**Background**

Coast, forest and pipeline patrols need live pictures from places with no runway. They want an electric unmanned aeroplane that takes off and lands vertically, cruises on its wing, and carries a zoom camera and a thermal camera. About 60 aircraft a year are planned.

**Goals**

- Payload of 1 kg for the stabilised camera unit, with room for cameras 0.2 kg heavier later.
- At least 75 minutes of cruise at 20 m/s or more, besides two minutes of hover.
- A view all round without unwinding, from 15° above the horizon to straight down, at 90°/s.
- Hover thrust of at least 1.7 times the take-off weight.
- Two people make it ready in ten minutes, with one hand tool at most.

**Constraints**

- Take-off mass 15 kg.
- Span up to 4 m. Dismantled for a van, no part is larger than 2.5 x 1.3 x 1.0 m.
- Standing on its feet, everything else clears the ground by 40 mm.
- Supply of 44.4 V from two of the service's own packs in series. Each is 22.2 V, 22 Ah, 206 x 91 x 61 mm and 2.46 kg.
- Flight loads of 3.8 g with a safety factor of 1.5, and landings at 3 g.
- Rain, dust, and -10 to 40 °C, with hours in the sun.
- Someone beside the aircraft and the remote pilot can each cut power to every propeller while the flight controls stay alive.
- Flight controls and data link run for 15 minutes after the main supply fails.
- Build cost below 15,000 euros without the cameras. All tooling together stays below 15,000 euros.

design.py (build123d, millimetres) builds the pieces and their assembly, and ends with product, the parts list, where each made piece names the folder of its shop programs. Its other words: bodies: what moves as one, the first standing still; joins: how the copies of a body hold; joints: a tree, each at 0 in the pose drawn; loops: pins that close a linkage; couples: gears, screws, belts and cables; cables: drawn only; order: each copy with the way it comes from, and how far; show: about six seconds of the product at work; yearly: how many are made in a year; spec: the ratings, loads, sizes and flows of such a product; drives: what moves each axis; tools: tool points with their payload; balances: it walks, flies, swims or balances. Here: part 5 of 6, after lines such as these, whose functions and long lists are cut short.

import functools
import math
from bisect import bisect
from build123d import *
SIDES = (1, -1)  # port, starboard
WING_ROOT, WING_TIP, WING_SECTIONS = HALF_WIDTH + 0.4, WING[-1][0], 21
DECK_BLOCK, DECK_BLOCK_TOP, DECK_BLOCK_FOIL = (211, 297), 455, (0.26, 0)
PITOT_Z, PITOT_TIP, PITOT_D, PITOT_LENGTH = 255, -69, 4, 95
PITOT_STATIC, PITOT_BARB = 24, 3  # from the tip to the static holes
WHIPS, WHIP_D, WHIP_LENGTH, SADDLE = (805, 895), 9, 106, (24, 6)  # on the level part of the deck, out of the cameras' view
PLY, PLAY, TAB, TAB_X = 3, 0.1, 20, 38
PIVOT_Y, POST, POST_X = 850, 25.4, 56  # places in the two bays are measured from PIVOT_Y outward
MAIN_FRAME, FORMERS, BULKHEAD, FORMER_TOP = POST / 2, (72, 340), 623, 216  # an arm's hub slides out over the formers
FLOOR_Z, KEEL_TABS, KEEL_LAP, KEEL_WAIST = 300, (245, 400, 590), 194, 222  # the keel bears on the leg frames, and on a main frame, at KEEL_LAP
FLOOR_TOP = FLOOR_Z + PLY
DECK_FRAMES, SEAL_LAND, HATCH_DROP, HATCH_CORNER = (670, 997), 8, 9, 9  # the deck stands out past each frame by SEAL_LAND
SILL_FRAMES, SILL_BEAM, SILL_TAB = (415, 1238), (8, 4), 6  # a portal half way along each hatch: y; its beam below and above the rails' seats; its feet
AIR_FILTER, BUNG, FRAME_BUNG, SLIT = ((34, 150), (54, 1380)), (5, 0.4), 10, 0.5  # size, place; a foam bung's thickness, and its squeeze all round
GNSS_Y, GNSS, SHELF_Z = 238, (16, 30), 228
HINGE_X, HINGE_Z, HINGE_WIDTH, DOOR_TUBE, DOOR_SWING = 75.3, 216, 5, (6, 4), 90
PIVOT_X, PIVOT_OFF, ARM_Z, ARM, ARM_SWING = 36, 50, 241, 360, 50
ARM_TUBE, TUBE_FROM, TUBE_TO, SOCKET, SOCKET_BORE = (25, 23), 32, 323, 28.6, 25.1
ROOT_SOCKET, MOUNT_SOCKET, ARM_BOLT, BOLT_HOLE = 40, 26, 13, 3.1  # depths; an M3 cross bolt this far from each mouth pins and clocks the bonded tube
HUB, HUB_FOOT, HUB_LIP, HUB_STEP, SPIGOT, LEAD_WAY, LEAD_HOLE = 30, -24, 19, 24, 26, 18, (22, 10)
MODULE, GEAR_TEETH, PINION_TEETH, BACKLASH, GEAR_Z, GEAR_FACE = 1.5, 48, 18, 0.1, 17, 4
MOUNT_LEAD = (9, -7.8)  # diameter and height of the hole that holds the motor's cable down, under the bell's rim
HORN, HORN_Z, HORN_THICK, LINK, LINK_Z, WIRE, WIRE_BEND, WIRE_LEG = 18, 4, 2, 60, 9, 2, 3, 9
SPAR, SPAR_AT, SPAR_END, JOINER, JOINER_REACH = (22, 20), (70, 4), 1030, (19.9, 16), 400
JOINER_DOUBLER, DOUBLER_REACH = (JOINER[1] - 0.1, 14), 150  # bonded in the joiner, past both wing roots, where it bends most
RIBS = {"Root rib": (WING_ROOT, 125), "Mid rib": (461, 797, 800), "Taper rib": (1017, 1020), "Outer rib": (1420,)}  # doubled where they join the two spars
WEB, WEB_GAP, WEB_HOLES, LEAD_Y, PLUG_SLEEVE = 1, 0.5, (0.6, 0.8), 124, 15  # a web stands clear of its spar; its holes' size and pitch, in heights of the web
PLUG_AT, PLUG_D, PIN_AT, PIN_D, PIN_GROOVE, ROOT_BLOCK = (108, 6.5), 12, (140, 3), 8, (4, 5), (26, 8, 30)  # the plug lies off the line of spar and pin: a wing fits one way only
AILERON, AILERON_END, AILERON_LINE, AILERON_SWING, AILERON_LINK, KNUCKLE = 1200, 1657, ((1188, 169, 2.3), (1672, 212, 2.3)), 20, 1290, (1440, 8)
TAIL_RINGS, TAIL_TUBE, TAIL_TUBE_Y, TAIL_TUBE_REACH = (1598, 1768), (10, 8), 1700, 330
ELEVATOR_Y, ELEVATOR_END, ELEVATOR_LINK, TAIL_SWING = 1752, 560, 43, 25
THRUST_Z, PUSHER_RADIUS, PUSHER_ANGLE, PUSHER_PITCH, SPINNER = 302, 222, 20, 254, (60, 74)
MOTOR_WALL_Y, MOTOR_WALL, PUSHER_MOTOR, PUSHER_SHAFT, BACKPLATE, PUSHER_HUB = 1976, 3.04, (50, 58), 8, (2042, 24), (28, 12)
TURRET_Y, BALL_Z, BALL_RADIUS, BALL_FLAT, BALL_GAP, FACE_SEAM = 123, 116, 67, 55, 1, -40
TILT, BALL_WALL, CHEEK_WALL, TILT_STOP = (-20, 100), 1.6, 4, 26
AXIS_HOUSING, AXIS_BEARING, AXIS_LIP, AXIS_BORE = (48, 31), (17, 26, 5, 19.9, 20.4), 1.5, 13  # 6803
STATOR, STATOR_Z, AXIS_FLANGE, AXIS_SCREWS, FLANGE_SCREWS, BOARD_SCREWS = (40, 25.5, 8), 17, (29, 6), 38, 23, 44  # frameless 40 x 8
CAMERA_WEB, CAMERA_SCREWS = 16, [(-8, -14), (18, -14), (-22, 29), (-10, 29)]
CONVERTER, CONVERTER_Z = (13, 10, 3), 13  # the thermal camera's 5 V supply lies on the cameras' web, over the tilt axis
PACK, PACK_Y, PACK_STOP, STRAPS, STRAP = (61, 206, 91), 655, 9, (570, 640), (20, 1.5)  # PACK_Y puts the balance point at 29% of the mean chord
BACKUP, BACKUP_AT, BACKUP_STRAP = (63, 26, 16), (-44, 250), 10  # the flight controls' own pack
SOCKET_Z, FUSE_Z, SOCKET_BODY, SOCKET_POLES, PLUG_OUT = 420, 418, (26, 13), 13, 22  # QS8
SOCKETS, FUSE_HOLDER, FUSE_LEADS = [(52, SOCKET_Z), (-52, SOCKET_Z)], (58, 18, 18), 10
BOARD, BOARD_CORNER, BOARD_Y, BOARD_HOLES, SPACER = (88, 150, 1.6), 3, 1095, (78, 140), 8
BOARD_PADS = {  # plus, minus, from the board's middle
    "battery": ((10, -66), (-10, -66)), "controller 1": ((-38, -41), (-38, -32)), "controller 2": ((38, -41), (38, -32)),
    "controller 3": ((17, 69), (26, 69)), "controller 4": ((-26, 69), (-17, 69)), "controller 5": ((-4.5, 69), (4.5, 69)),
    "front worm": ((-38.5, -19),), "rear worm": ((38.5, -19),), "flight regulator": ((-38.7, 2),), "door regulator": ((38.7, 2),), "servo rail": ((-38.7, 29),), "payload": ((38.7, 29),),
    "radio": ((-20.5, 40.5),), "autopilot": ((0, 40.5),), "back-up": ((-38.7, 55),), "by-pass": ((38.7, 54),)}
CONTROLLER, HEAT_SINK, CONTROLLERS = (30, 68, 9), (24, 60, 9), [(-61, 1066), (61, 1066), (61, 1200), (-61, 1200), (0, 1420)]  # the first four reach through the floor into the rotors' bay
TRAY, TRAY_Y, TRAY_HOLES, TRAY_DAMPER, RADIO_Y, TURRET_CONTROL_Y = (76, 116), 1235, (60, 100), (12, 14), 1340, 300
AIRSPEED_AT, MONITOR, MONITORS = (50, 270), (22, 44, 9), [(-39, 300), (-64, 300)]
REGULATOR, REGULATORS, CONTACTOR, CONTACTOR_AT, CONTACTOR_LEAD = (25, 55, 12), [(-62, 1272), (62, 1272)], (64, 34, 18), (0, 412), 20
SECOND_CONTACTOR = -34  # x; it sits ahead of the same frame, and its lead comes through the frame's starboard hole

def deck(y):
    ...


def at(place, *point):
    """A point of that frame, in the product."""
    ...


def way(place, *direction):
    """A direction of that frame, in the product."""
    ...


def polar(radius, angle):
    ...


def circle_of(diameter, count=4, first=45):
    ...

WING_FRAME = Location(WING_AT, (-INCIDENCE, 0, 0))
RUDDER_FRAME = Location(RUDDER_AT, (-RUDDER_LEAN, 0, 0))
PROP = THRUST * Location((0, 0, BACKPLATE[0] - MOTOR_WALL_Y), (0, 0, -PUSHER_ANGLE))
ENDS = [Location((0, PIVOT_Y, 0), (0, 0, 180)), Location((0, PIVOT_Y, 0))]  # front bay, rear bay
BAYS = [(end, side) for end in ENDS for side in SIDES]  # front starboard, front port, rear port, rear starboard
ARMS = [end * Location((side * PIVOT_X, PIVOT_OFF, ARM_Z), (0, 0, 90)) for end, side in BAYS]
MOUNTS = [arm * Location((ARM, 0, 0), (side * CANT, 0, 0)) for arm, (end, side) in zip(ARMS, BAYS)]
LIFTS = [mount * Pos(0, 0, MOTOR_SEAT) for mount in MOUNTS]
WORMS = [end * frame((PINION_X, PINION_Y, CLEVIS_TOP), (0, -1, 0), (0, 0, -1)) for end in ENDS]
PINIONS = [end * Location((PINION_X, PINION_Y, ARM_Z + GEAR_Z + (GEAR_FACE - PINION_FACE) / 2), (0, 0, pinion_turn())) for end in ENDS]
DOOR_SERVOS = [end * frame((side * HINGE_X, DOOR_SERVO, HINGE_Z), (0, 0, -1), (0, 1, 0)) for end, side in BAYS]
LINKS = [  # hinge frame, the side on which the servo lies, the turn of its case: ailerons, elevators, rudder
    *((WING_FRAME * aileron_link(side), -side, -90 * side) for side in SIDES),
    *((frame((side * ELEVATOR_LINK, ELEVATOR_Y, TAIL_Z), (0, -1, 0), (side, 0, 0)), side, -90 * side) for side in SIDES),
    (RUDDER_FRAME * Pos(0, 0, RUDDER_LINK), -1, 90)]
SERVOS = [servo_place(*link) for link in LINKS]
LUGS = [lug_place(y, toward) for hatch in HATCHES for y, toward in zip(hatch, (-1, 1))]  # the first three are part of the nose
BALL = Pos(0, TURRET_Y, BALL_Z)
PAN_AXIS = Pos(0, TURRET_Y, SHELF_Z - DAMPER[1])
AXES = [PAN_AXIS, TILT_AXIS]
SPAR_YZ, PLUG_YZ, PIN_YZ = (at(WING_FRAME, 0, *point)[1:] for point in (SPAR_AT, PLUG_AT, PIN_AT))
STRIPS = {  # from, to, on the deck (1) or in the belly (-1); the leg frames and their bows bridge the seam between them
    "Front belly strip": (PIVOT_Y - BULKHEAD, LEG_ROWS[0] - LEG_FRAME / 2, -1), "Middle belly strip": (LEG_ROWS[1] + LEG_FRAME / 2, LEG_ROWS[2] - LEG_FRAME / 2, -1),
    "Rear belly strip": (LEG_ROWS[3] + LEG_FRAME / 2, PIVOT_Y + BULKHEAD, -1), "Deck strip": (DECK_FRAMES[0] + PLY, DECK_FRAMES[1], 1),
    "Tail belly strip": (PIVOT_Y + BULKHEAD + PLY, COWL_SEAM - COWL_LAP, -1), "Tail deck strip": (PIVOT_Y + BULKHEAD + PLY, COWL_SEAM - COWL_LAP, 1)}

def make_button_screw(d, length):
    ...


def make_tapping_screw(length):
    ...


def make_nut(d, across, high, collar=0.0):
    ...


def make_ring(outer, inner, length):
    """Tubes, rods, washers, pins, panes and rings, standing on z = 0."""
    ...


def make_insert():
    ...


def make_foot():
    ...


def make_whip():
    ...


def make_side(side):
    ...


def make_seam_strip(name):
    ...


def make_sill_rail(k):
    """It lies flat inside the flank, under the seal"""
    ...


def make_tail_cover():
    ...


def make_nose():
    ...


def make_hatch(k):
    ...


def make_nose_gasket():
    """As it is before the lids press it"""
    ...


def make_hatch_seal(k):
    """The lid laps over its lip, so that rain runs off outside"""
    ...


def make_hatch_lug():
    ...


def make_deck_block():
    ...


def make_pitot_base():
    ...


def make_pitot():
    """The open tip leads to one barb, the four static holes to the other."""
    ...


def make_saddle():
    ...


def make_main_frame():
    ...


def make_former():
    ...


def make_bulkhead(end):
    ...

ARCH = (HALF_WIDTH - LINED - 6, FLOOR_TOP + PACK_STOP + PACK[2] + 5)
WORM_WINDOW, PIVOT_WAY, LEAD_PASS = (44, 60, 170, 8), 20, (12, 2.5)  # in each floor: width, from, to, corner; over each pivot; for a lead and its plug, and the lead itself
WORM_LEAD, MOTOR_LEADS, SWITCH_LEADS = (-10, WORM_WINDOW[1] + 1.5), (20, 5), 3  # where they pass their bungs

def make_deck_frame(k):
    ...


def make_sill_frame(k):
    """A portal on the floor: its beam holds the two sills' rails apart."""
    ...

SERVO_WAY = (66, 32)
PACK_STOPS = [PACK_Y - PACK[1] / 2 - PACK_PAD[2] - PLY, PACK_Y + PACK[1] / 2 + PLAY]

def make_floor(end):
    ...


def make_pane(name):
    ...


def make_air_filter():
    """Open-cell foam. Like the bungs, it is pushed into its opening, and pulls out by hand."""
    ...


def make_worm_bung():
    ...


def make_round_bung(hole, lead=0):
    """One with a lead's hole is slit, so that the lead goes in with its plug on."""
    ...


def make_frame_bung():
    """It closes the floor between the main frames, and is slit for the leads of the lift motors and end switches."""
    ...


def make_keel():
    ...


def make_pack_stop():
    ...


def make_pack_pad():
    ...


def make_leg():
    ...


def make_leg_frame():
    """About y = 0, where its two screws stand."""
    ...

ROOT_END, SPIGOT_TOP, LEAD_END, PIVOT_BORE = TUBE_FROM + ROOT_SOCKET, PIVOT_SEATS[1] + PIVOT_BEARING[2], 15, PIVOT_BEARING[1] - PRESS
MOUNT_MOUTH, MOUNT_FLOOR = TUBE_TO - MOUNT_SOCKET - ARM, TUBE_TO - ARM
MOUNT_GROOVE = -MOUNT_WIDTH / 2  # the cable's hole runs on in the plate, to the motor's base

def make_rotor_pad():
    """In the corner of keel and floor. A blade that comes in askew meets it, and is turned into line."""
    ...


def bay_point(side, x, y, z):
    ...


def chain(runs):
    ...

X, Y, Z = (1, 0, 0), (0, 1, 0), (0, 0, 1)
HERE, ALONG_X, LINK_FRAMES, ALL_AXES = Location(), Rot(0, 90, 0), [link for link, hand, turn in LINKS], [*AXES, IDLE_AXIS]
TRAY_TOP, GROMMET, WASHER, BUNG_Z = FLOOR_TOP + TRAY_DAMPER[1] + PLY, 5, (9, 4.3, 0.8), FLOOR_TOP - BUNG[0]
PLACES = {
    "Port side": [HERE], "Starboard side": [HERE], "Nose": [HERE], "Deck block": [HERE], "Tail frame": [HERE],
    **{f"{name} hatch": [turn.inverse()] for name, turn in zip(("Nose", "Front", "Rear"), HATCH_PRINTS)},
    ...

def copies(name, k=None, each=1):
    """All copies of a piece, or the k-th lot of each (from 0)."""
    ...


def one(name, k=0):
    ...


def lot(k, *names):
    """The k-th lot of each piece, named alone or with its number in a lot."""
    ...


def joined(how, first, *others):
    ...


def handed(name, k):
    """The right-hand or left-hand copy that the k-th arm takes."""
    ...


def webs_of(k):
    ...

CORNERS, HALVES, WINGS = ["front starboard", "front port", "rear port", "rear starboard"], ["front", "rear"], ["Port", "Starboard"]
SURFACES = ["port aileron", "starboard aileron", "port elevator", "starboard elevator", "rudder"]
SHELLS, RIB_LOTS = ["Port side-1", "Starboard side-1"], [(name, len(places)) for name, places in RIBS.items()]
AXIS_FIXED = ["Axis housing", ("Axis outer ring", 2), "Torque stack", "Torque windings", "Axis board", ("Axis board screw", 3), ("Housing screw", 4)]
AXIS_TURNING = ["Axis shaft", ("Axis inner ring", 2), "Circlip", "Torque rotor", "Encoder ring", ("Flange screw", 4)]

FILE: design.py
BODIES = {
    "airframe": ["Port side-1"],
    "yoke": ["Yoke-1", "Tilt stop-1", "Slip ring rotor-1", "Idle stub-1", "Stub grommet-1", "Desiccant-1", "Axis inner ring-5", *lot(0, *AXIS_TURNING), *lot(1, *AXIS_TURNING), *copies("Flange screw", 2, 4)],
    "ball": [*lot(1, *AXIS_FIXED), "Axis outer ring-5", *copies("Housing screw", 2, 4),
             *lot(0, "Ball shell", "Ball face", "Face ring", ("Felt washer", 2), "Trim weight", "Idle carrier", "Zoom camera", "Thermal camera", "Camera converter", "Zoom window", "Thermal window", ("Zoom screw", 2), ("Thermal screw", 2), ("Face screw", 4))],
    **{f"{name} door": lot(k, "Door", "Door stiffener", ("Door rib", 4), "Door tube", "Door screw", "Servo arm") for k, name in enumerate(CORNERS)},
    **{f"{name} arm": lot(k, "Arm root", "Arm grommet", ("Pivot outer ring", 2), "Arm gear", ("Gear screw", 2), ("Arm bolt", 2), ("Arm nut", 2), "Motor mount", "Mount grommet", "Lift stator", ("Motor screw", 4))
       + [handed("arm tube", k)] + copies("Gear magnet", k // 2) * (k % 2) for k, name in enumerate(CORNERS)},
    **{f"{name} rotor": [handed("rotor", k), *lot(k, "Lift bell", ("Rotor screw", 2))] for k, name in enumerate(CORNERS)},
    **{f"{name} pinion": lot(k, "Pinion", "Pinion screw", "Worm shaft") for k, name in enumerate(HALVES)},
    **{SURFACES[k]: [f"{wing} aileron-1"] for k, wing in enumerate(WINGS)},
    **{SURFACES[k + 2]: [f"{wing} elevator-1", *lot(k, "Elevator rod", "Tail horn")] for k, wing in enumerate(WINGS)},
    "rudder": ["Rudder-1", "Rudder rod-1", "Rudder dog-1", "Dog screw-1", "Tail horn-3"],
    **{f"{name} servo": copies("Servo arm", k + 4) for k, name in enumerate(SURFACES)},
    **{f"{name} pushrod": lot(k, "Pushrod", ("Collar", 2), ("Collar screw", 2)) for k, name in enumerate(SURFACES)},
    "pusher": lot(0, "Pusher bell", "Backplate", "Pusher propeller", "Propeller washer", "Propeller nut", "Spinner", "Spinner screw")}

# ABS is joined to ABS with solvent cement and a fillet of it; the wing's skins to their ribs, and the sides to their frames, with toughened methacrylate; the rest with epoxy.
# Plastic grows with heat and carbon doesn't, so a long tube or rod is bonded at one place only, and slides in all else: the main spar in the root ribs, the outer spar in the taper ribs,
# an aileron's rod in the inner end of its spar, an elevator's rod and the tail tube in the root of elevator and tailplane. The wing's box of skins and webs grows along its spars unhindered.
# Every screw that runs in a metal thread without a locking nut takes thread locker, and the bearings' seats take retaining compound.
JOINS = [
    [*SHELLS, "glue"],
    *joined("glue", "Nose-1", *SHELLS), *joined("glue", "Pitot base-1", "Nose-1", "Pitot tube-1"), *joined("glue", "Deck block-1", "Front hatch-1", "Satellite antenna-1"),
    # The knurled inserts, here, in the motor frame and in the latch blocks, are melted in, not pressed
    *([lug, insert, "press"] for lug, insert in zip(["Nose-1"] * 3 + copies("Hatch lug"), copies("Hatch insert"))), *joined("press", "Motor frame-1", *copies("Frame insert")),
    ["Nose-1", "Nose gasket-1", "glue"], *([shell, f"{half} hatch seal-1", "glue"] for shell in SHELLS for half in ("Front", "Rear")),
    *([lug, sheet, "glue"] for lug, sheet in zip(copies("Hatch lug"), ("Front deck frame-1", "Rear deck frame-1", "Rear bulkhead-1"))),
    *([shell, inside, "glue"] for shell in SHELLS for name in ("Main frame", "Former", "Front bulkhead", "Rear bulkhead", "Front deck frame", "Rear deck frame", "Front floor", "Rear floor",
                                                              "Leg frame", "Front sill frame", "Rear sill frame", "Tail frame", "Motor frame", *STRIPS) for inside in copies(name)),
    *joined("glue", "Middle belly strip-1", *copies("Keel"), *copies("Main frame")), *joined("glue", "Deck strip-1", *copies("Main frame"), *copies("Whip saddle")),
    *joined("glue", "Tail frame-1", "Tail belly strip-1", "Tail deck strip-1"),
    *joined("glue", "Front floor-1", *copies("Floor pane"), *copies("Pack pane")), *joined("glue", "Rear floor-1", *copies("Side pane")),
    *joined("press", "Rear floor-1", *copies("Air filter")), *joined("glue", "Frame bung-1", *copies("Main frame")), *joined("tie", "Back-up strap-1", "Back-up pack-1", "Front floor-1"),
    *(join for k, half in enumerate(("Front", "Rear")) for join in (
        *joined("glue", f"{half} floor-1", one("Main frame", k), one("Keel", k), f"{half} bulkhead-1", f"{half} deck frame-1", *lot(k, ("Door seal", 2), ("Rotor pad", 4))),
        *joined("glue", one("Keel", k), *lot(k, "Main frame", ("Former", 2), ("Leg frame", 2), ("Rotor pad", 4)), f"{half} bulkhead-1"),
        *([sheet, hinge, "glue"] for bay in (2 * k, 2 * k + 1) for sheet, hinge in zip((*copies("Former", k, 2), f"{half} bulkhead-1"), copies("Door hinge", bay, 3))),
        *joined("glue", one("Leg bow", k), *copies("Foot", k, 2)), [f"{half} belly strip-1", one("Keel", k), "glue"],
        *joined("glue", f"{half} sill frame-1", f"{half} floor-1", *copies(f"{half} sill rail")), *([shell, rail, "glue"] for shell, rail in zip(SHELLS, copies(f"{half} sill rail"))),
        *joined("glue", f"{half} bulkhead-1", *copies("Bulkhead pane", k, 2)),
        *joined("press", f"{half} floor-1", *lot(k, "Worm bung", ("Pivot bung", 2), ("Lead bung", 2))),
        [one("Gear magnet", k), one("Arm gear", 2 * k + 1), "glue"], [one("Battery socket", k), "Front deck frame-1", "glue"],
        [one("Battery socket", k), one("Battery plug", k), "press"],  # held by its sprung contacts, not by a fit
        *joined("tie", one("Battery strap", k), *copies("Battery pack"), "Front floor-1"))),
    *joined("glue", "Front floor-1", *copies("Pack stop")), ["Pack stop-1", "Pack pad-1", "glue"], ["Front deck frame-1", "Main fuse-1", "glue"], *joined("glue", "Rear deck frame-1", *copies("Contactor")),
    # The cased units sit on foam tape, and the lift controllers in a bead of silicone that seals their openings; both peel off for a change
    *joined("glue", "Front floor-1", "Turret controller-1", "Airspeed sensor-1", *copies("Cell monitor")),
    *joined("glue", "Rear floor-1", *copies("Motor controller"), *copies("Servo regulator"), "Data link-1"), ["Tray-1", "Autopilot-1", "glue"],
    *([post, dowel, "press"] for k, post in enumerate(copies("Pivot post")) for dowel in copies("Clevis dowel", k, 2)),
    *joined("press", "Upper clevis-1", *copies("Stop pin")), *joined("glue", "Upper clevis-1", *copies("End switch")),
    *(join for k in range(4) for join in (
        *([part, rib, "glue"] for part in lot(k, "Door", "Door tube") for rib in copies("Door rib", k, 4)), [*lot(k, "Door", "Door stiffener"), "glue"],
        [one("Arm root", k), one("Arm grommet", k), "glue"], [one("Motor mount", k), one("Mount grommet", k), "glue"],
        *joined("press", one("Arm root", k), *copies("Pivot outer ring", k, 2)), *joined("glue", handed("arm tube", k), *lot(k, "Arm root", "Motor mount")))),
    *joined("glue", "Wing sleeve-1", *copies("Root block")), *joined("glue", "Wing joiner-1", "Wing sleeve-1", "Joiner doubler-1", *copies("Joiner nose")),
    *(join for k, wing in enumerate(WINGS) for join in (
        *joined("glue", one("Root block", k), *copies("Main frame"), *lot(k, "Socket sleeve", "Wing pin")), [one("Socket sleeve", k), one("Wing socket", k), "glue"],
        [one("Latch block", k), one("Latch bush", k), "press"],
        *([f"{wing} {skin} skin-1", inside, "glue"] for skin in ("upper", "lower")
          for inside in (*lot(k, *RIB_LOTS, "Latch block"), *webs_of(k), f"{wing} aileron spar-1", f"{wing} winglet-1")),
        *joined("glue", f"{wing} lower skin-1", f"{wing} upper skin-1", f"{wing} servo bay-1"),
        *joined("glue", one("Main spar", k), *copies("Root rib", k, 2)), *joined("glue", one("Outer spar", k), *copies("Taper rib", k, 2)),
        [*copies("Mid rib", k, 3)[1:], "glue"], [*copies("Taper rib", k, 2), "glue"],
        *joined("glue", one("Latch block", k), *copies("Root rib", k, 2)), [one("Wing plug", k), one("Root rib", 2 * k), "glue"], [f"{wing} aileron spar-1", one("Aileron rod", k), "glue"],
        *joined("glue", f"{wing} tailplane-1", "Tail tube-1", SHELLS[k]), [f"{wing} elevator-1", one("Elevator rod", k), "glue"], [one("Tail horn", k), one("Elevator rod", k), "glue"],
        *joined("press", one("Axis housing", k), *copies("Axis outer ring", k, 2)), [one("Axis housing", k), one("Torque stack", k), "glue"],
        *joined("press", one("Axis shaft", k), *copies("Axis inner ring", k, 2)), *joined("glue", one("Axis shaft", k), *lot(k, "Torque rotor", "Encoder ring")),
        [one("Axis shaft", k), one("Circlip", k), "snap"])),
    *joined("glue", "Tail frame-1", "Tail tube-1", "Fin rod-1", "Fin peg-1"), *joined("glue", "Rudder rod-1", "Rudder dog-1", "Tail horn-3"),
    ["Idle carrier-1", "Axis outer ring-5", "press"], ["Idle stub-1", "Axis inner ring-5", "press"], ["Axis board-1", "Slip ring-1", "glue"], ["Yoke-1", "Tilt stop-1", "glue"], ["Idle stub-1", "Stub grommet-1", "glue"],
    # The tilt housing and the idle carrier are bedded on the ball's cheeks in sealant, and their bearings have rubber seals.
    ["Axis housing-2", "Felt washer-1", "glue"], ["Idle carrier-1", "Felt washer-2", "glue"], ["Axis shaft-2", "Desiccant-1", "glue"],
    *joined("glue", "Ball face-1", "Zoom window-1", "Thermal window-1", "Camera converter-1"), ["Ball shell-1", "Trim weight-1", "glue"]]


# ---------------------------------------------------------------- joints and drives
def hinge(name, on, place, span=None, sense=1, moves=None, **more):
    return {"name": name, "type": "hinge", "on": on, "moves": moves or name, "at": at(place, 0, 0, 0), "axis": way(place, 0, 0, sense), **({"range": list(span)} if span else {}), **more}


def drive(joint, by, rated, peak, speed, brake=False):
    return {"joint": joint, "by": by, "rated": rated, "peak": peak, "speed": speed, "brake": brake}


DOORS_OPEN = {f"{name} door": DOOR_SWING for name in CORNERS}
ARMS_OUT = {f"{name} arm": ARM_SWING for name in CORNERS[::2]}
RATIO = GEAR_TEETH / PINION_TEETH
JOINTS = [
    hinge("pan", "airframe", PAN_AXIS, moves="yoke"), hinge("tilt", "yoke", BALL * ALONG_X, TILT, moves="ball"),
    *(hinge(f"{name} door", "airframe", DOOR_SERVOS[k], (0, DOOR_SWING), BAYS[k][1]) for k, name in enumerate(CORNERS)),
    *(hinge(f"{name} arm", "airframe", ARMS[k], (0, ARM_SWING), -BAYS[k][1], after=DOORS_OPEN) for k, name in enumerate(CORNERS)),
    *(hinge(f"{name} pinion", "airframe", PINIONS[k]) for k, name in enumerate(HALVES)),
    *(hinge(f"{name} rotor", f"{name} arm", LIFTS[k], None, BAYS[k][1], after={**DOORS_OPEN, **ARMS_OUT}) for k, name in enumerate(CORNERS)),
    *(joint for name, (link, hand, turn), servo, swing in zip(SURFACES, LINKS, SERVOS, [AILERON_SWING] * 2 + [TAIL_SWING] * 3) for joint in (
        hinge(name, "airframe", link, (-swing, swing)), hinge(f"{name} servo", "airframe", servo), hinge(f"{name} pushrod", name, link * Pos(HORN, 0, -4)))),
    hinge("pusher", "airframe", PROP, sense=-1)]
LOOPS = [{"between": [f"{name} pushrod", f"{name} servo"], "at": at(link, HORN, hand * LINK, -4), "axis": way(link, 0, 0, 1)} for name, (link, hand, turn) in zip(SURFACES, LINKS)]
COUPLES = [couple for k, half in enumerate(HALVES) for couple in (
    {"follows": f"{CORNERS[2 * k + 1]} arm", "drive": f"{CORNERS[2 * k]} arm", "ratio": 1, "between": [one("Arm gear", 2 * k + 1), one("Arm gear", 2 * k)]},
    {"follows": f"{half} pinion", "drive": f"{CORNERS[2 * k]} arm", "ratio": RATIO, "between": [one("Pinion", k), one("Arm gear", 2 * k)]})]
DRIVES = [
    drive("pan", lot(0, "Torque stack", "Torque rotor"), 0.1, 0.28, 120), drive("tilt", lot(1, "Torque stack", "Torque rotor"), 0.1, 0.28, 120),
    *(drive(f"{name} door", lot(k, "Servo", "Servo arm"), 0.5, 1, 90) for k, name in enumerate(CORNERS)),
    *(drive(f"{name} arm", lot(k, "Worm gearbox", "Worm shaft"), 3.5, 6.1, 13.5, True) for k, name in enumerate(CORNERS[::2])),
    *(drive(f"{name} rotor", lot(k, "Lift stator", "Lift bell"), 1, 2.1, 58000) for k, name in enumerate(CORNERS)),
    *(drive(name, lot(k + 4, "Servo", "Servo arm"), 0.5, 1, 400) for k, name in enumerate(SURFACES)),
    drive("pusher", ["Pusher stator-1", "Pusher bell-1"], 1, 1.8, 45000)]


# ---------------------------------------------------------------- order of assembly
def put(name, k=None, each=1, local=Z, travel=20, having=()):
    """Steps that bring copies in one by one, each along a direction of its own frame; having: the rest of a bought unit."""
    numbers = range(len(PLACES[name])) if k is None else range(k * each, (k + 1) * each)
    return [{"put": [one(piece, n) for piece in (name, *having)], "from": way(PLACES[name][n], *local), "travel": travel} for n in numbers]


def bring(what, direction, travel):
    return [{"put": [what], "from": list(direction), "travel": travel}]


def group(name, first, *steps):
    return [{"group": name, "steps": [{"put": first if isinstance(first, list) else [first]}, *(step for run in steps for step in run)]}]


BELOW, AHEAD = (0, 0, -1), (0, -1, 0)


def arm_steps(k):
    end, side = BAYS[k]
    name = f"{CORNERS[k]} arm"
    return [
        *group(f"{name} gear", one("Arm gear", k), put("Gear magnet", k // 2) * (k % 2)),
        *group(f"{name} mount", one("Motor mount", k), put("Mount grommet", k, local=BELOW, travel=35)),
        *group(name, one("Arm root", k), put("Pivot outer ring", 2 * k, travel=50, having=["Pivot inner ring"]), put("Pivot spacer", k, travel=45),
               put("Pivot outer ring", 2 * k + 1, having=["Pivot inner ring"]), bring(f"@{name} gear", Z, 20), put("Gear screw", k, 2), put("Arm grommet", k),
               bring(handed("arm tube", k), way(ARMS[k], *X), 50), bring(f"@{name} mount", way(ARMS[k], *X), 35), put("Arm bolt", k, 2, travel=40), put("Arm nut", k, 2, travel=10),
               put("Lift stator", k, having=["Lift bell"]), put("Motor screw", k, 4), bring(handed("rotor", k), way(LIFTS[k], *Z), 20), put("Rotor screw", k, 2)),
        {"put": [f"@{name}"], "path": [way(end, side * 3.2, 1, 0), way(end, side * 30, 100, 0)]},
        *put("Pivot pin", k, travel=60), *put("Pivot bush", k, local=BELOW), *put("Pivot screw", k)]


def frame_steps(k):
    half, outward = ("Front", "Rear")[k], way(ENDS[k], *Y)
    fitted = [
        [*put("Floor pane"), *put("Pack pane"), *put("Turret controller"), *put("Airspeed sensor"), *put("Cell monitor"), *put("Pack stop", local=Y), *put("Pack pad")],
        [*put("Side pane"), *put("Air filter"), *put("Board spacer"), *put("Board screw", 0, 4), *put("Power board"), *put("Board screw", 1, 4), *put("Tray damper"), *put("Lower damper screw", 1, 4), *put("Tray"),
         *put("Upper damper screw", 1, 4), *put("Autopilot"), *put("Data link"), *put("Servo regulator"), *chain(bring(unit, Z, 20) for unit in copies("Motor controller"))]][k]
    return [
        *group(f"{half} floor", f"{half} floor-1", put("Worm bung", k), put("Pivot bung", k, 2), put("Lead bung", k, 2), fitted, *(bring(seal, BELOW, 20) for seal in lot(k, ("Door seal", 2), ("Rotor pad", 4)))),
        {"put": [f"@{half} floor"], "path": [[4 * v for v in outward], [0, 0, 40]]}, *bring(one("Keel", k), BELOW, 140),
        *chain([*group(f"{half} hinge frame {n + 1}", sheet, *(put("Door hinge", 3 * bay + n, local=BELOW) for bay in (2 * k, 2 * k + 1)), put("Bulkhead pane", k, 2) * (n == 2)),
                *bring(f"@{half} hinge frame {n + 1}", direction, 60)]
               for n, (sheet, direction) in enumerate(zip((*copies("Former", k, 2), f"{half} bulkhead-1"), (BELOW, BELOW, outward)))),
        *chain([*group(f"leg frame {n + 1}", one("Leg frame", n), put("Leg nut", n, 2)), *bring(f"@leg frame {n + 1}", BELOW, 40)] for n in (2 * k, 2 * k + 1)),
        *bring(f"{half} belly strip-1", BELOW, 30),
        *bring(f"{half} deck frame-1", Z, 20), *bring(f"{half} sill frame-1", Z, 50), *chain(bring(rail, (side, 0, 0), 20) for rail, side in zip(copies(f"{half} sill rail"), SIDES))]


def door_steps(k):
    outward = way(PLACES["Door"][k], *Z)
    return [
        *group(f"{CORNERS[k]} door", one("Door", k), *(bring(part, [-v for v in outward], 20) for part in lot(k, "Door stiffener", ("Door rib", 4)))),
        *bring(f"@{CORNERS[k]} door", outward, 30),
        *put("Door tube", k, travel=580), {"put": [one("Door screw", k)], "path": [way(BAYS[k][0], 0, 45, 0), [-10 * v for v in outward], [0, 0, -80]]}]


def link_steps(k):
    through_web = [{"put": [one("Pushrod", k)], "path": [way(LINK_FRAMES[k], *move) for move in ((0, 0, 6.5), (0, -40, 0), (0, 0, 30))]}]
    return [*(through_web if SURFACES[k] == "rudder" else put("Pushrod", k, travel=12)), *put("Collar", k, 2, BELOW, 6), *put("Collar screw", k, 2, travel=4)]


def wing_steps(k):
    wing, side = WINGS[k], SIDES[k]
    up, down, aft, out, inward = (way(WING_FRAME, *local) for local in (Z, BELOW, Y, (side, 0, 0), (-side, 0, 0)))
    mid, root = copies("Mid rib", k, 3), copies("Root rib", k, 2)
    return [
        *group(f"{wing} latch block", one("Latch block", k), put("Latch bush", k)),
        *group(f"{wing} wing", one("Main spar", k), bring(mid[0], inward, 400), bring(root[1], inward, 60), bring(f"@{wing} latch block", inward, 50), bring(root[0], inward, 20),
               *(bring(rib, out, 250) for rib in mid[1:]), *(bring(rib, out, 20) for rib in copies("Taper rib", k, 2)), put("Outer spar", k, travel=270),
               bring(one("Outer rib", k), way(PLACES["Outer spar"][k], *Z), 270), put("Wing plug", k, travel=14),
               bring(f"{wing} lower skin-1", down, 40), *(bring(web, up, 40) for web in webs_of(k)), bring(f"{wing} servo bay-1", up, 30),
               bring(f"{wing} aileron spar-1", up, 30), bring(f"{wing} upper skin-1", up, 40),
               [{"put": [f"{wing} aileron-1"], "path": [way(LINK_FRAMES[k], 0, side * 10, 0), [70 * v for v in aft]]}], put("Aileron rod", k, travel=490),
               bring(f"{wing} winglet-1", way(PLACES["Outer spar"][k], *Z), 30), [{"put": lot(k + 4, "Servo", "Servo arm"), "from": down, "travel": 30}],
               bring(f"{wing} servo cover-1", down, 30), put("Cover screw", k, 4), link_steps(k)),
        *bring(f"@{wing} wing", out, 340), *put("Latch body", k, having=["Latch plunger"])]


def axis_steps(k):
    return group(f"{('pan', 'tilt')[k]} drive", one("Axis housing", k), put("Axis outer ring", k, 2, travel=35, having=["Axis inner ring"]), put("Felt washer", 0, local=BELOW) * k,
                 put("Axis shaft", k, local=BELOW, travel=35), put("Desiccant", local=BELOW, travel=25) * k, put("Circlip", k, travel=25),
                 put("Torque stack", k, travel=25, having=["Torque windings", "Torque rotor"]), put("Encoder ring", k), put("Axis board", k), put("Axis board screw", k, 3))


ORDER = [
    {"put": ["Lower clevis-1"]}, *chain([*group(f"{wing} post", one("Pivot post", k), put("Clevis dowel", k, 2)), *bring(f"@{wing} post", Z, 20)] for k, wing in enumerate(WINGS)),
    *put("Upper clevis"), *put("Clevis screw"),
    *chain([*group(f"{half} main frame", one("Main frame", k), put("Servo bracket", k, 2), put("Bracket screw", k, 4)), *bring(f"@{half} main frame", way(ENDS[k], *Y), 120)] for k, half in enumerate(HALVES)),
    *put("Frame washer"), *put("Frame screw"), *put("Worm gearbox", local=BELOW, having=["Worm motor", "Worm shaft"]), *put("Worm screw"), *put("End switch"),
    *chain(arm_steps(k) for k in range(4)), *put("Stop pin"), *put("Pinion", local=BELOW), *put("Pinion screw"),
    *({"put": lot(k, "Servo", "Servo arm"), "from": way(PLACES["Door"][k], *Z), "travel": 20} for k in range(4)), *put("Servo screw", 0, 8),
    *chain(bring(one("Root block", k), (side, 0, 0), 40) for k, side in enumerate(SIDES)), *put("Wing sleeve", travel=180), *put("Socket sleeve", travel=35), *put("Wing socket", travel=35),
    *put("Frame bung", local=X, travel=170), *frame_steps(0), *frame_steps(1), *bring("Middle belly strip-1", BELOW, 30), *group("deck strip", "Deck strip-1", put("Whip saddle")), *bring("@deck strip", Z, 20),
    *chain(door_steps(k) for k in range(4)), *put("Battery socket", local=BELOW), *put("Main fuse"), *put("Contactor"),
    *chain([*group(f"hatch lug {k + 1}", one("Hatch lug", k), put("Hatch insert", k + 3)), *bring(f"@hatch lug {k + 1}", way(LUGS[k + 3], *AHEAD), 10)] for k in range(3)),
    *put("Front hatch seal", travel=60), *put("Rear hatch seal", travel=60), *bring("Port side-1", X, 120),
    *group("tail", "Tail frame-1", bring("Tail belly strip-1", BELOW, 30), put("Tail tube", travel=400), put("Tail horn", travel=10), put("Elevator rod", travel=50), put("Rudder rod", travel=50), put("Fin rod", travel=50),
           put("Fin peg", travel=50), put("Servo", 2, 3, travel=40, having=["Servo arm"]), put("Servo screw", 4, 2), put("Servo screw", 5, 2), put("Servo screw", 6, 2), *(link_steps(k) for k in (2, 3, 4)),
           bring("Tail deck strip-1", way(RUDDER_FRAME, *Z), 450)),
    *bring("@tail", (-1, 0, 0), 600),
    *group("motor frame", "Motor frame-1", put("Frame insert")), *bring("@motor frame", (-1, 0, 0), 60),
    *put("Whip antenna", local=BELOW), *put("Whip nut", travel=10), *bring("Starboard side-1", (-1, 0, 0), 600),
    *put("Wing pin", travel=40), *put("Tail cover"), *put("Tail cover screw"), *put("Leg bow", local=BELOW), *put("Leg screw"), *put("Foot", local=BELOW, travel=10),
    *chain([*group(f"{wing} tail", f"{wing} tailplane-1", bring(f"{wing} elevator-1", Y, 20)), *bring(f"@{wing} tail", (side, 0, 0), 530)] for wing, side in zip(WINGS, SIDES)),
    *put("Rudder dog", travel=420), *group("fin", "Fin-1", bring("Rudder-1", way(RUDDER_FRAME, *Y), 20)), *bring("@fin", way(RUDDER_FRAME, *Z), 430), *put("Fin screw"), *put("Dog screw"),
    *group("pusher drive", "Motor wall-1", put("Pusher stator", having=["Pusher bell"]), put("Wall screw")), *bring("@pusher drive", Y, 20), *put("Drive screw", travel=70), *bring("Cowl-1", Y, 140), *put("Cowl screw"),
    *put("Backplate", travel=40), *put("Pusher propeller", local=BELOW, travel=40), *put("Propeller washer"), *put("Propeller nut"), *put("Spinner", travel=40), *put("Spinner screw"),
    *axis_steps(0), *axis_steps(1),
    *group("idle side", "Idle carrier-1", put("Axis outer ring", 4, having=["Axis inner ring"]), put("Felt washer", 1, local=BELOW), put("Idle stub", local=BELOW), put("Stub grommet", local=BELOW)),
    *group("cameras", "Ball face-1", put("Face ring", travel=70), put("Zoom window"), put("Thermal window"), put("Camera converter"), put("Zoom camera", local=Y, travel=40), put("Thermal camera", local=Y, travel=40), put("Zoom screw"), put("Thermal screw")),
    *group("ball", "Ball shell-1", put("Trim weight", travel=130), [{"put": ["@tilt drive"], "path": [[-36, 0, 0], [0, -80, 0]]}], put("Housing screw", 1, 4), [{"put": ["@idle side"], "path": [[32, 0, 0], [0, -80, 0]]}],
           put("Housing screw", 2, 4), bring("@cameras", AHEAD, 90), put("Face screw")),
    *group("turret", "Turret plate-1", bring("@pan drive", Z, 20), put("Housing screw", 0, 4), [{"put": ["Slip ring-1", "Slip ring rotor-1"], "from": list(Z), "travel": 30}], put("Damper"),
           put("Lower damper screw", 0, 4), put("Yoke", local=BELOW), put("Flange screw", 0, 4), bring("@ball", BELOW, 110), put("Flange screw", 1, 4), put("Flange screw", 2, 4), put("Tilt stop", travel=12)),
    *group("nose", "Nose-1", put("Hatch insert", 0, 3), put("Pitot base"), put("Pitot tube", local=BELOW, travel=280), put("Nose gasket"), put("Arming switch", local=BELOW, travel=25), put("Switch nut", travel=25),
           bring("@turret", BELOW, 90), put("Upper damper screw", 0, 4)), *bring("@nose", AHEAD, 30),
    *group("joiner", "Wing joiner-1", put("Joiner doubler", travel=JOINER_REACH + DOUBLER_REACH + 10), put("Joiner nose")), *bring("@joiner", X, 510), *wing_steps(0), *wing_steps(1),
    *({"put": [pack], "path": [[0, 0, PACK_STOP + 1], [0, -120, 0], [0, 0, 150]]} for pack in copies("Battery pack")),
    {"put": ["Back-up pack-1"], "path": [[0, 0, 15], [20, 0, 0], [0, 0, 100]]}, *({"put": [strap], "in_place": "threaded"} for strap in (*copies("Battery strap"), "Back-up strap-1")), *put("Battery plug", travel=15),
    *group("deck block", "Deck block-1", put("Satellite antenna", local=BELOW, travel=50)), *group("front hatch", "Front hatch-1", bring("@deck block", Z, 20)),
    *bring("Nose hatch-1", Z, 60), *bring("@front hatch", Z, 40), *bring("Rear hatch-1", Z, 40), *put("Hatch screw")]


# ---------------------------------------------------------------- cables
# Rails. Two packs in series give 44.4 V, 22 Ah, with the 150 A fuse in the link between them. 8 AWG leads, the contactors and the power board's shunts pass 80 A in hover, 225 A for seconds.
# Switched by the two contactors in series, each behind its own fuse on the power board:
#   the five motor controllers, 70 A each, so that a short in one blows its own fuse long before the main one;
#   12 V 0.5 A, twice: a converter and a bridge for each worm motor;   7.4 V 10 A, 20 A peak: the regulator of the four door servos (8 A if all stall).
# From the first contactor's 10 A by-pass, each behind its own fuse, so that controls and turret can be checked with propellers, arms and doors dead:
#   5 V 0.5 A for the 0.4 A of autopilot, satellite antenna, airspeed sensor and end switches;   7.4 V 10 A, 20 A peak: the regulator of the five flight servos (10 A if all stall);
#   12 V 5 A for the turret alone, with a 3 A fuse for its controller and pan drive, and another for all behind the slip ring (two ways a pole). Each axis drive is set to 2 A.
# The essential rail is fed through one diode from the by-pass and through another from the 14.8 V back-up pack, which keeps it up for a glide of 20 minutes. On it, each behind its own fuse:
#   a second 5 V 0.5 A for the autopilot;   7.4 V 5 A for the back-up input of the flight servos' regulator;   12 V for the data link alone (0.7 A). The autopilot reads both supplies' volts, and those behind the contactors.
# No power lead fits another duty's socket on the board: the by-pass has a Mini-Fit Jr plug, the back-up pack an XT30, the 7.4 V back-up a Micro-Fit, each regulator's 44.4 V feed a JST VH
# Each main pack has its own cell monitor, on isolated CAN, so that no balance lead bridges the fuse. It cuts nothing off in flight: on its warning the autopilot lands.
# Lift motors and pusher: a 60 A controller each, fed by a red and a black 12 AWG silicone wire and commanded by a thin lead; three PTFE-covered phases and the parking sensor share one sleeve.
# By that sensor a lift controller turns its rotor into line, and holds it there while the arm folds; in the bay the foam pads keep it so without power.
# Turret: its controller feeds the pan board and the slip ring; a cable goes from the ring through the idle cheek to the tilt board and the cameras; three phases join each board to its windings.
# The zoom camera takes the tilt board's 12 V, the thermal camera 5 V 0.5 A from a converter on that 12 V. The pictures go from the turret's controller to the data link by an Ethernet lead.
# The worms are the only brakes. Their bridges limit them to 0.47 A, which is 2.4 N m. An end switch sees its magnet a few degrees early: the bridge then drops to a quarter of its volts,
# and the pins creep onto the ends of their slots with 1.4 N m at most. The arms leave a stop with the full 2.4.
# The data link's lead to the contactors has a core for each, by which the remote pilot opens them one at a time before a flight.
# The arming switch in the nose and the data link's remote stop lie in series in the control loop of both contactors: either takes the supply from all five propellers, both worms and the doors,
# whatever the autopilot does. Pulling one main pack's plug and the back-up pack's cuts all power.
def lead(d, finish, *points):
    """A cable through points on the airframe, or (body, point) on another body."""
    stops = [(p[0], Vector(p[1])) if isinstance(p[0], str) else ("airframe", Vector(p)) for p in points]
    legs = [(b - a).normalized() for (_, a), (_, b) in zip(stops, stops[1:])]
    ways = [legs[0], *((a + b).normalized() for a, b in zip(legs, legs[1:])), legs[-1]]
    return {"d": d, "finish": finish, "through": [[body, [round(v, 1) for v in point], [round(v, 3) for v in heading]] for (body, point), heading in zip(stops, ways)]}


def rising(x, y, thick=BUNG[0], foot=BUNG_Z):
    """Straight up through a bung."""
    return [(x, y, foot + z) for z in (-3, 0, thick, thick + 3)]


def pad(name, pole=0, high=0.0):
    x, y = BOARD_PADS[name][pole]
    return x, BOARD_Y + y, FLOOR_TOP + SPACER + BOARD[2] + high


def from_pad(name, pole=0, start=0):
    return [pad(name, pole, start), pad(name, pole, start + 10)]


def to_autopilot(x, z, end=-1):
    return [(x, TRAY_Y + end * 62, TRAY_TOP + z), (x, TRAY_Y + end * 42, TRAY_TOP + z)]


def over_board(x, z):
    """High over the power board's parts, and into the autopilot."""
    return [(x, BOARD_Y + 40, 348), *to_autopilot(x, z)]


def aft(x, z):
    """Through the windows of both main frames and the rear deck frame."""
    return [(x, PIVOT_Y - 22, z), (x, PIVOT_Y + 22, z), (x * 0.8, DECK_FRAMES[1] - 6, z - 12)]


def past_packs(side, z):
    return [(side * (ARCH[0] + PACK[0] + STRAP[1]) / 2, y, z) for y in (PACK_STOPS[0] - 60, PACK_STOPS[0], DECK_FRAMES[0], PACK_STOPS[1] + 6)]


def bay_leads(k):
    """Motor cable, door servo lead and the controller's command lead of one bay."""
    (end, side), arm, body = BAYS[k], ARMS[k], f"{CORNERS[k]} arm"
    x, y = CONTROLLERS[k]
    hand, front, nose = x / abs(x), k < 2, y - CONTROLLER[1] / 2

    def here(x, y, z):
        return at(end, side * x, y, z)

    forward = [(x, nose, 308), (x * 0.96, nose - 16, 313), *([] if front else [(x * 0.92, nose - 60, 332)]), (x * 0.82, DECK_FRAMES[1], 328 if front else 336)]
    gap = [here(46, -60, 340), here(34, -14, 342), here(22, 2, 328)] if front else [here(46, 60, 332), here(34, 18, 332), here(22, 7, 323)]
    bight = [*(here(*MOTOR_LEADS, z) for z in (FLOOR_Z + FRAME_BUNG + 1, FLOOR_Z - 1)), here(17, 5, 282), here(11, 4, 258), here(10, 5, 238), here(8, 11, 226), here(6, 24, 221)]  # it hangs loose, and gives the 20 mm that the swing takes
    turns = [(LEAD_HOLE[0] + sense * (LEAD_BEND - u), side * ((SOCKET - GROMMET) / 2 - sense * v), 0) for sense, angle in ((-1, 60), (-1, 30), (1, 0), (1, 30), (1, 60), (1, 90)) for u, v in [polar(LEAD_BEND, angle)]]
    under_bolts = [*(at(arm, *point) for point in (*turns, (ROOT_END - ARM_BOLT, -4.5 * side, -5.2), (ROOT_END + 20, 0, -7))), *(at(MOUNTS[k], u, 0, MOUNT_LEAD[1]) for u in (MOUNT_MOUTH, MOUNT_FLOOR, MOUNT_GROOVE + 1))]
    return [
        lead(6, RUBBER, *forward, *gap, *bight, *((body, point) for point in under_bolts)),
        lead(2.5, SIGNAL, here(70.3, 27, 232), here(66.5, 27, 237), here(66.5, 25, 250), here(68, 22, 272), *(here(*point) for point in rising(*SERVO_WAY)), here(62, 30, 336),
             *(aft(hand * 44, 352) if front else [(hand * 52, 930, 346), (hand * 40, DECK_FRAMES[1] - 6, 346)]), *over_board(hand * (18 - 4 * front), 17)),
        lead(2, SIGNAL, (x, y - 10, FLOOR_TOP + CONTROLLER[2]), (x - hand * 6, y - 4 if front else y - 24, 336), (hand * 32, TRAY_Y - 78, 334), *to_autopilot(hand * (18 - 4 * front), 5))]


def wing_leads(k):
    side = SIDES[k]
    inside = [bay_point(side, 8, -42, -3), bay_point(side, 8, -62, -1), *(Vector(side * x, LEAD_Y, 3) for x in (1130, 1040, 800, 440, 150, RIBS["Root rib"][1])), *(Vector(side * (WING_ROOT + x), *PLUG_AT) for x in (19, 14))]
    return [lead(3, SIGNAL, *(at(WING_FRAME, *point) for point in inside)),
            lead(3, SIGNAL, (side * 54, *PLUG_YZ), (side * 40, PLUG_YZ[0] + 3, 405), (side * 24, 930, 380), (side * 14, DECK_FRAMES[1] - 6, 356), *over_board(side * 9, 17))]


def half_leads(k):
    """Worm motor, end switches and whip of one bay."""
    end, sense = ENDS[k], 2 * k - 1
    worm = [*(at(end, *point) for point in ((-14, 164, 281), (-23, 148, 284), (-22, 110, 284), (-19, 76, 284), (-11, 64, 288), *rising(*WORM_LEAD))),
            *([(6, 924, 322), (10, DECK_FRAMES[1] - 6, 332)] if k else [at(end, -6, 50, 326), *aft(8, 346)])]
    whip = [(0, WHIPS[k], deck(WHIPS[k]) - 13), (3, WHIPS[k] + 4, 436)]  # the front one's lead passes over the wing's sleeve
    return [
        lead(3, RUBBER, at(WORMS[k], -70, 8, -12.5), *worm, *from_pad(f"{HALVES[k]} worm", start=8)[::-1]),
        *(lead(2, SIGNAL, at(switch, 0, 0, 4), at(end, -10, 30, 284), at(end, -4, 12, 286), *(at(end, *point) for point in rising(side * SWITCH_LEADS, SWITCH_LEADS, FRAME_BUNG, FLOOR_Z)),
               (-sense * 4, PIVOT_Y + 18, 334), (-sense * 4, DECK_FRAMES[1] - 6, 344), *over_board(-sense * 4, 5)) for switch, side in zip(PLACES["End switch"][2 * k:2 * k + 2], SIDES)),
        lead(2.5, RUBBER, *whip, *([(20, 922, 424), (38, 952, 394), (46, DECK_FRAMES[1] - 6, 370), (58, TRAY_Y - 60, 362), (64, RADIO_Y - 30, 350), (56, RADIO_Y + 12, 324), (40, RADIO_Y + 24, 312), (28, RADIO_Y + 24, 312)] if k
                                   else [(18, PIVOT_Y - 22, 430), (34, PIVOT_Y + 22, 430), aft(46, 368)[2], (40, TRAY_Y - 60, 346), *to_radio(-14)]))]


def to_radio(y, way_in=-1):
    return [(44, RADIO_Y + y + way_in * 34, 330), (39, RADIO_Y + y + way_in * 8, 314), (28, RADIO_Y + y, 312)]


def feed(k, pole):
    """One wire from the power board to the top of a lift controller, or to the side of the pusher's."""
    (x, y), name = CONTROLLERS[k], f"controller {k + 1}"
    if k == 4:
        run = [(-30 - 5 * pole, TRAY_Y - 60, 348), (-36 - 5 * pole, RADIO_Y, 338), *((u, y + v + 12 * pole, z) for u, v, z in ((-38 - 5 * pole, -40, 320), (-28, -22, 309), (-CONTROLLER[0] / 2, -18, 307.5)))]
    else:
        end = Vector(x + 8 * pole - 4, y + 24, FLOOR_TOP + CONTROLLER[2])
        run = [(*tuple((Vector(pad(name, pole)) + end) / 2)[:2], 338), tuple(end + Vector(0, 0, 12)), tuple(end)]
    return lead(4, POLES[pole], *from_pad(name, pole), *run)


def regulator_leads(k):
    """From the power board to a servo regulator, and on to its rail at the autopilot."""
    (x, y), top = REGULATORS[k], FLOOR_TOP + REGULATOR[2]
    hand = x / abs(x)

    def feed_from(name, across):
        return lead(4, RUBBER, *from_pad(name, start=8), (hand * 46 + across, TRAY_Y - 70, 350), (x + across, y - 34, 338), (x + across, y - 20, top + 10), (x + across, y - 19, top))

    return [feed_from(("flight regulator", "door regulator")[k], 5 * hand), *([] if k else [feed_from("servo rail", 5)]),
            lead(4, RUBBER, (x, y + 18, top), (x - 2 * hand, y + 22, top + 12), (hand * 38, RADIO_Y - 30, 334), *to_autopilot(hand * 17, 7, 1))]

def pack_lead(side, pole):
    x, across = side * SOCKETS[0][0], SOCKET_POLES * (0.5 - pole)
    return lead(6, POLES[pole], *((u + across, y, z) for u, y, z in (
        (side * PACK[0] / 2, PACK_STOPS[0] + 10, FLOOR_TOP + PACK[2]), (side * 34, PACK_STOPS[0] + 22, SOCKET_Z - 7), (x, PLUG_BACK - 30, SOCKET_Z), (x, PLUG_BACK, SOCKET_Z))))


def socket_leads(pole):
    """From a socket's outer pole to the contactor (plus) or the board (minus), and from its inner pole to the fuse."""
    side, (x, z) = SIDES[pole], SOCKETS[0]
    outer, inner = x + SOCKET_POLES / 2, x - SOCKET_POLES / 2
    loop = [*((inner - LEAD_BEND + u, SOCKET_BACK + v, z) for u, v in circle_of(2 * LEAD_BEND, 8, 0)[:4]), *((FUSE_LEADS, y, FUSE_Z) for y in (SOCKET_BACK, DECK_FRAMES[0]))]
    end = [*aft(-16, 368), pad("battery", 1, 26), *from_pad("battery", 1)[::-1]] if pole else [*aft(16, 368)[:2], *((CONTACTOR_LEAD, DECK_FRAMES[1] + y, CONTACTOR_AT[1]) for y in (-30, PLY))]
    return [lead(6, POLES[pole], (side * outer, SOCKET_BACK, z), (side * outer, SOCKET_BACK + 20, z), (side * 36, PACK_STOPS[1] + 14, z - 12), *end),
            lead(6, "#2a56a8 rubber", *((side * u, y, w) for u, y, w in loop))]


def from_contactor(x, second=False):
    """Down from the lower edge of the first contactor, or of the second, ahead of the frame."""
    middle, out = (DECK_FRAMES[1] - CONTACTOR[2] / 2, -1) if second else (DECK_FRAMES[1] + PLY + CONTACTOR[2] / 2, 1)
    return [(x, middle + out * y, CONTACTOR_AT[1] - CONTACTOR[1] / 2 - z) for y, z in ((0, 0), (2, 14))]


def tail_lead(k):
    side = (1, -1, -1)[k]
    start = at(SERVOS[k + 2], -12, 5 * (side if k < 2 else 1), -24)
    x = side * (14, 14, 22)[k]
    run = [(x, 1715, 280), (x, 1640, 300)] if k < 2 else [(x, 1635, 338)]
    return lead(2.5, SIGNAL, start, *run, (x, TAIL_RINGS[0] - 8, 325), (x, PIVOT_Y + BULKHEAD - 6, 345), (x, RADIO_Y + 20, 340), *to_autopilot(x * 0.7, 14, 1))


RUBBER, SIGNAL, POLES = "black rubber", "#c86a1e plastic", ("red rubber", "black rubber")
PLUG_BACK, SOCKET_BACK, LEAD_BEND = DECK_FRAMES[0] - PLUG_OUT, DECK_FRAMES[0] + 14, 18
# A servo's lead, and each other thin lead, is drawn as one sleeve round its cores, supply and return among them
CABLES = [
    *(pack_lead(side, pole) for side in SIDES for pole in (0, 1)), *socket_leads(0), *socket_leads(1),
    lead(6, POLES[0], *from_contactor(10), (-8, 1028, 374), (-40, 1036, 388), *((SECOND_CONTACTOR - CONTACTOR_LEAD, y, z) for y, z in ((1024, 408), (DECK_FRAMES[1], CONTACTOR_AT[1])))),
    lead(6, POLES[0], *from_contactor(-44, True), (-28, 1004, 372), (0, 1026, 364), pad("battery", 0, 26), *from_pad("battery")[::-1]),
    lead(2, SIGNAL, *from_contactor(-21), *from_contactor(-18, True)[::-1]), lead(3, POLES[0], *from_contactor(24), (32, BOARD_Y, 362), *from_pad("by-pass", start=8)[::-1]),
    *(lead(3, SIGNAL, (side * PACK[0] / 2, PACK_Y - PACK[1] / 2, 376), (side * 24 - 10, 500, 366), (x, 370, 316), (x, y + MONITOR[1] / 2, 308)) for side, (x, y) in zip(SIDES, MONITORS)),
    lead(2, SIGNAL, *((x, y - 12, FLOOR_TOP + MONITOR[2] + z) for (x, y), rise in zip(MONITORS, ((0, 9), (9, 0))) for z in rise)),
    lead(2, SIGNAL, (MONITORS[1][0], MONITORS[1][1] + 12, FLOOR_TOP + MONITOR[2]), (-60, 336, 328), *past_packs(-1, 362), *aft(-28, 376), *over_board(-5, 20)),
    *(feed(k, pole) for k in range(5) for pole in (0, 1)), *chain(bay_leads(k) for k in range(4)), *chain(wing_leads(k) + half_leads(k) for k in range(2)), *(tail_lead(k) for k in range(3)),
    lead(6, RUBBER, (0, CONTROLLERS[4][1] + CONTROLLER[1] / 2, 308), (3, 1464, 314), (9, PIVOT_Y + BULKHEAD + PLY, 327), (24, TAIL_RINGS[0], 312), (24, TAIL_RINGS[1], 306),
         *((0, MOTOR_WALL_Y + y, THRUST_Z + z) for y, z in ((-60, 27), (-20, 28), (-6, 27), (0.5, 24.4), (5.5, 20)))),
    lead(2, SIGNAL, (-CONTROLLER[0] / 2, CONTROLLERS[4][1] + 14, 308), (-24, CONTROLLERS[4][1] + 8, 316), (-18, RADIO_Y + 50, 332), (-6, RADIO_Y, 332), *to_autopilot(-4, 12, 1)),
    lead(5, RUBBER, *from_pad("autopilot", start=8), (0, TRAY_Y - 84, 340), *to_autopilot(0, 11)), *regulator_leads(0), *regulator_leads(1),
    lead(3, RUBBER, *from_pad("radio", start=8), (-14, BOARD_Y + 52, 358), (26, TRAY_Y - 50, 356), (40, TRAY_Y + 10, 346), *to_radio(-4)),
    lead(3, RUBBER, (BACKUP_AT[0] + 22, BACKUP_AT[1] + BACKUP[1] / 2, FLOOR_TOP + 10), (-24, 280, 324), (-44, 370, 334), *past_packs(-1, 331), *aft(-36, 358), (-38, BOARD_Y, 356),
         *from_pad("back-up", start=8)[::-1]),
    lead(4, RUBBER, *from_pad("payload", start=8), (30, BOARD_Y - 10, 352), *aft(28, 366)[::-1], *past_packs(1, 340)[::-1], (30, 370, 318), (10, TURRET_CONTROL_Y + 25, 310)),
    lead(6, SIGNAL, (-10, TURRET_CONTROL_Y + 25, 310), (-26, 370, 324), *past_packs(-1, 340), *aft(-46, 372), *over_board(-17, 11)),
    lead(3, SIGNAL, (20, TURRET_CONTROL_Y + 25, 310), (44, 370, 314), *past_packs(1, 331), *aft(26, 354), (20, BOARD_Y, 372), (56, RADIO_Y - 60, 364), *to_radio(14)),
    lead(3, SIGNAL, (0, GNSS_Y, DECK_BLOCK_TOP - 1.5 - GNSS[1]), (0, GNSS_Y, 400), (-14, 262, 376), (-50, 360, 358), *past_packs(-1, 353), *aft(-36, 376), *over_board(-13, 20)),
    lead(2, SIGNAL, (AIRSPEED_AT[0], AIRSPEED_AT[1] + 12, 309), (58, 330, 322), *past_packs(1, 347), *aft(38, 376), *over_board(13, 20)),
    # The probe's two hoses, for total and static pressure, inside the nose.
    *(lead(4.5, "clear", *((x + side * PITOT_BARB, y, z) for x, y, z in (
        (0, PITOT_TIP + PITOT_LENGTH + 14, PITOT_Z), (0, 60, PITOT_Z + 4), (26, 130, 300), (38, PIVOT_Y - BULKHEAD, 330), (46, 244, 316), (AIRSPEED_AT[0], AIRSPEED_AT[1] - 12, 309)))) for side in SIDES),
    lead(3, SIGNAL, (8, RADIO_Y - 20, FLOOR_TOP + 18), (8, RADIO_Y - 28, 330), *to_autopilot(6, 16, 1)),
    lead(2, SIGNAL, at(PLACES["Arming switch"][0], 0, 0, -18), (-36, 166, 292), (-32, PIVOT_Y - BULKHEAD, 338), (-44, 360, 356), (-52, SILL_FRAMES[0], 360), *past_packs(-1, 368), *aft(-22, 378), *from_contactor(-16)[::-1]),
    lead(2, SIGNAL, (-8, RADIO_Y - 20, FLOOR_TOP + 18), (-10, RADIO_Y - 26, 342), (-26, TRAY_Y - 60, 362), (-26, BOARD_Y - 40, 366), *from_contactor(-26)[::-1]),
    lead(4, RUBBER, (0, TURRET_CONTROL_Y - 25, 310), (0, 252, 317), (0, PIVOT_Y - BULKHEAD, 326), (0, 160, 305), (0, TURRET_Y + 3, 272), at(PAN_AXIS, 0, 0, AXIS_HOUSING[1] + 3.2)),
    lead(2.5, SIGNAL, (6, TURRET_CONTROL_Y - 25, 310), (8, 252, 317), (8, PIVOT_Y - BULKHEAD, 326), (8, 166, 300), (8, TURRET_Y + 16, 270), at(PAN_AXIS, *polar(16, 60), AXIS_HOUSING[1] + 2.2)),
    *(lead(1.5, SIGNAL, *((body, at(axis, *polar(16, angle), z)) for z in (AXIS_HOUSING[1], STATOR_Z + STATOR[2] + 3.6))) for body, axis in zip(("airframe", "ball"), AXES) for angle in (170, 180, 190)),
    lead(3.5, RUBBER, *(("yoke", at(BALL, x, 0, z)) for x, z in ((0, 111), (0, 92), (-5, 81), (-17, 77), (-36, 71), (-47, 59), (-58, 33), (-59.6, 12), (-59, 3.5), (-55, 0), (-53, 0), (-44, 0), (-42, 0))),
         *(("ball", at(BALL, *point)) for point in ((-30, 4, 6), (-20, 22, 16), (0, 18, 16), (BALL_FLAT - CHEEK_WALL - AXIS_HOUSING[1] - 1.2, 10, 14)))),
    *(lead(2, SIGNAL, *(("ball", at(BALL, *point)) for point in points)) for points in (((18.8, 3, 20), (12, 5, 24), (2, 5, 29), (0, -4, 29)), ((18.8, 16, 12), (10, 26, 14), (4, 30, 6)))),
    *(lead(1.5, RUBBER, *(("ball", at(BALL, *point)) for point in points)) for points in (
        ((18.8, -4, CONVERTER_Z), (CONVERTER[2] - CAMERA_WEB, -4, CONVERTER_Z)), ((CONVERTER[2] - CAMERA_WEB, 4, CONVERTER_Z), (-7, 6, 15), (-3, 6, 20), (-2, 2, 24), (-2, -4, 25))))]


if __name__ == "__main__":
    assembly = Compound(children=[
        *[place * make_side(1) for place in PLACES["Port side"]],  # Port side
        *[place * make_side(-1) for place in PLACES["Starboard side"]],  # Starboard side
        *[place * make_nose() for place in PLACES["Nose"]],  # Nose
        *[place * make_hatch(0) for place in PLACES["Nose hatch"]],  # Nose hatch
        *[place * make_hatch(1) for place in PLACES["Front hatch"]],  # Front hatch
        *[place * make_hatch(2) for place in PLACES["Rear hatch"]],  # Rear hatch
        *[place * make_deck_block() for place in PLACES["Deck block"]],  # Deck block
        *[place * make_hatch_lug() for place in PLACES["Hatch lug"]],  # Hatch lug
        *[place * make_insert() for place in PLACES["Hatch insert"]],  # Hatch insert
        *[place * make_button_screw(3, 12) for place in PLACES["Hatch screw"]],  # Hatch screw
        *[place * make_nose_gasket() for place in PLACES["Nose gasket"]],  # Nose gasket
        *[place * make_hatch_seal(1) for place in PLACES["Front hatch seal"]],  # Front hatch seal
        *[place * make_hatch_seal(2) for place in PLACES["Rear hatch seal"]],  # Rear hatch seal
        *[place * make_pitot_base() for place in PLACES["Pitot base"]],  # Pitot base
        *[place * make_pitot() for place in PLACES["Pitot tube"]],  # Pitot tube
        *[place * make_ring(GNSS[0], 0, GNSS[1]) for place in PLACES["Satellite antenna"]],  # Satellite antenna
        *[place * make_saddle() for place in PLACES["Whip saddle"]],  # Whip saddle
        *[place * make_whip() for place in PLACES["Whip antenna"]],  # Whip antenna
        *[place * make_nut(6, 10, 3) for place in PLACES["Whip nut"]],  # Whip nut
        *[place * make_main_frame() for place in PLACES["Main frame"]],  # Main frame
        *[place * make_former() for place in PLACES["Former"]],  # Former
        *[place * make_keel() for place in PLACES["Keel"]],  # Keel
        *[place * make_bulkhead(-1) for place in PLACES["Front bulkhead"]],  # Front bulkhead
        *[place * make_bulkhead(1) for place in PLACES["Rear bulkhead"]],  # Rear bulkhead
        *[place * make_deck_frame(0) for place in PLACES["Front deck frame"]],  # Front deck frame
        *[place * make_deck_frame(1) for place in PLACES["Rear deck frame"]],  # Rear deck frame
        *[place * make_floor(-1) for place in PLACES["Front floor"]],  # Front floor
        *[place * make_floor(1) for place in PLACES["Rear floor"]],  # Rear floor
        *[place * make_seam_strip("Front belly strip") for place in PLACES["Front belly strip"]],  # Front belly strip
        *[place * make_seam_strip("Middle belly strip") for place in PLACES["Middle belly strip"]],  # Middle belly strip
        *[place * make_seam_strip("Rear belly strip") for place in PLACES["Rear belly strip"]],  # Rear belly strip
        *[place * make_seam_strip("Deck strip") for place in PLACES["Deck strip"]],  # Deck strip
        *[place * make_seam_strip("Tail belly strip") for place in PLACES["Tail belly strip"]],  # Tail belly strip
        *[place * make_seam_strip("Tail deck strip") for place in PLACES["Tail deck strip"]],  # Tail deck strip
        *[place * make_sill_rail(0) for place in PLACES["Front sill rail"]],  # Front sill rail
        *[place * make_sill_rail(1) for place in PLACES["Rear sill rail"]],  # Rear sill rail
        *[place * make_sill_frame(0) for place in PLACES["Front sill frame"]],  # Front sill frame
        *[place * make_sill_frame(1) for place in PLACES["Rear sill frame"]],  # Rear sill frame
        *[place * make_pane("Floor pane") for place in PLACES["Floor pane"]],  # Floor pane
        *[place * make_pane("Pack pane") for place in PLACES["Pack pane"]],  # Pack pane
        *[place * make_pane("Side pane") for place in PLACES["Side pane"]],  # Side pane
        *[place * make_pane("Bulkhead pane") for place in PLACES["Bulkhead pane"]],  # Bulkhead pane
        *[place * make_air_filter() for place in PLACES["Air filter"]],  # Air filter
        *[place * make_worm_bung() for place in PLACES["Worm bung"]],  # Worm bung
        *[place * make_round_bung(PIVOT_WAY) for place in PLACES["Pivot bung"]],  # Pivot bung
        *[place * make_round_bung(*LEAD_PASS) for place in PLACES["Lead bung"]],  # Lead bung
        *[place * make_frame_bung() for place in PLACES["Frame bung"]],  # Frame bung
        *[place * make_pack_stop() for place in PLACES["Pack stop"]],  # Pack stop
        *[place * make_pack_pad() for place in PLACES["Pack pad"]],  # Pack pad
        *[place * make_rotor_pad() for place in PLACES["Rotor pad"]],  # Rotor pad
        *[place * make_tail_cover() for place in PLACES["Tail cover"]],  # Tail cover
        *[place * make_tapping_screw(6.5) for place in PLACES["Tail cover screw"]],  # Tail cover screw
        *[place * make_leg() for place in PLACES["Leg bow"]],  # Leg bow
        *[place * make_foot() for place in PLACES["Foot"]],  # Foot
        *[place * make_leg_frame() for place in PLACES["Leg frame"]],  # Leg frame
        *[place * make_nut(4, 7, 3.2, 5) for place in PLACES["Leg nut"]],  # Leg nut
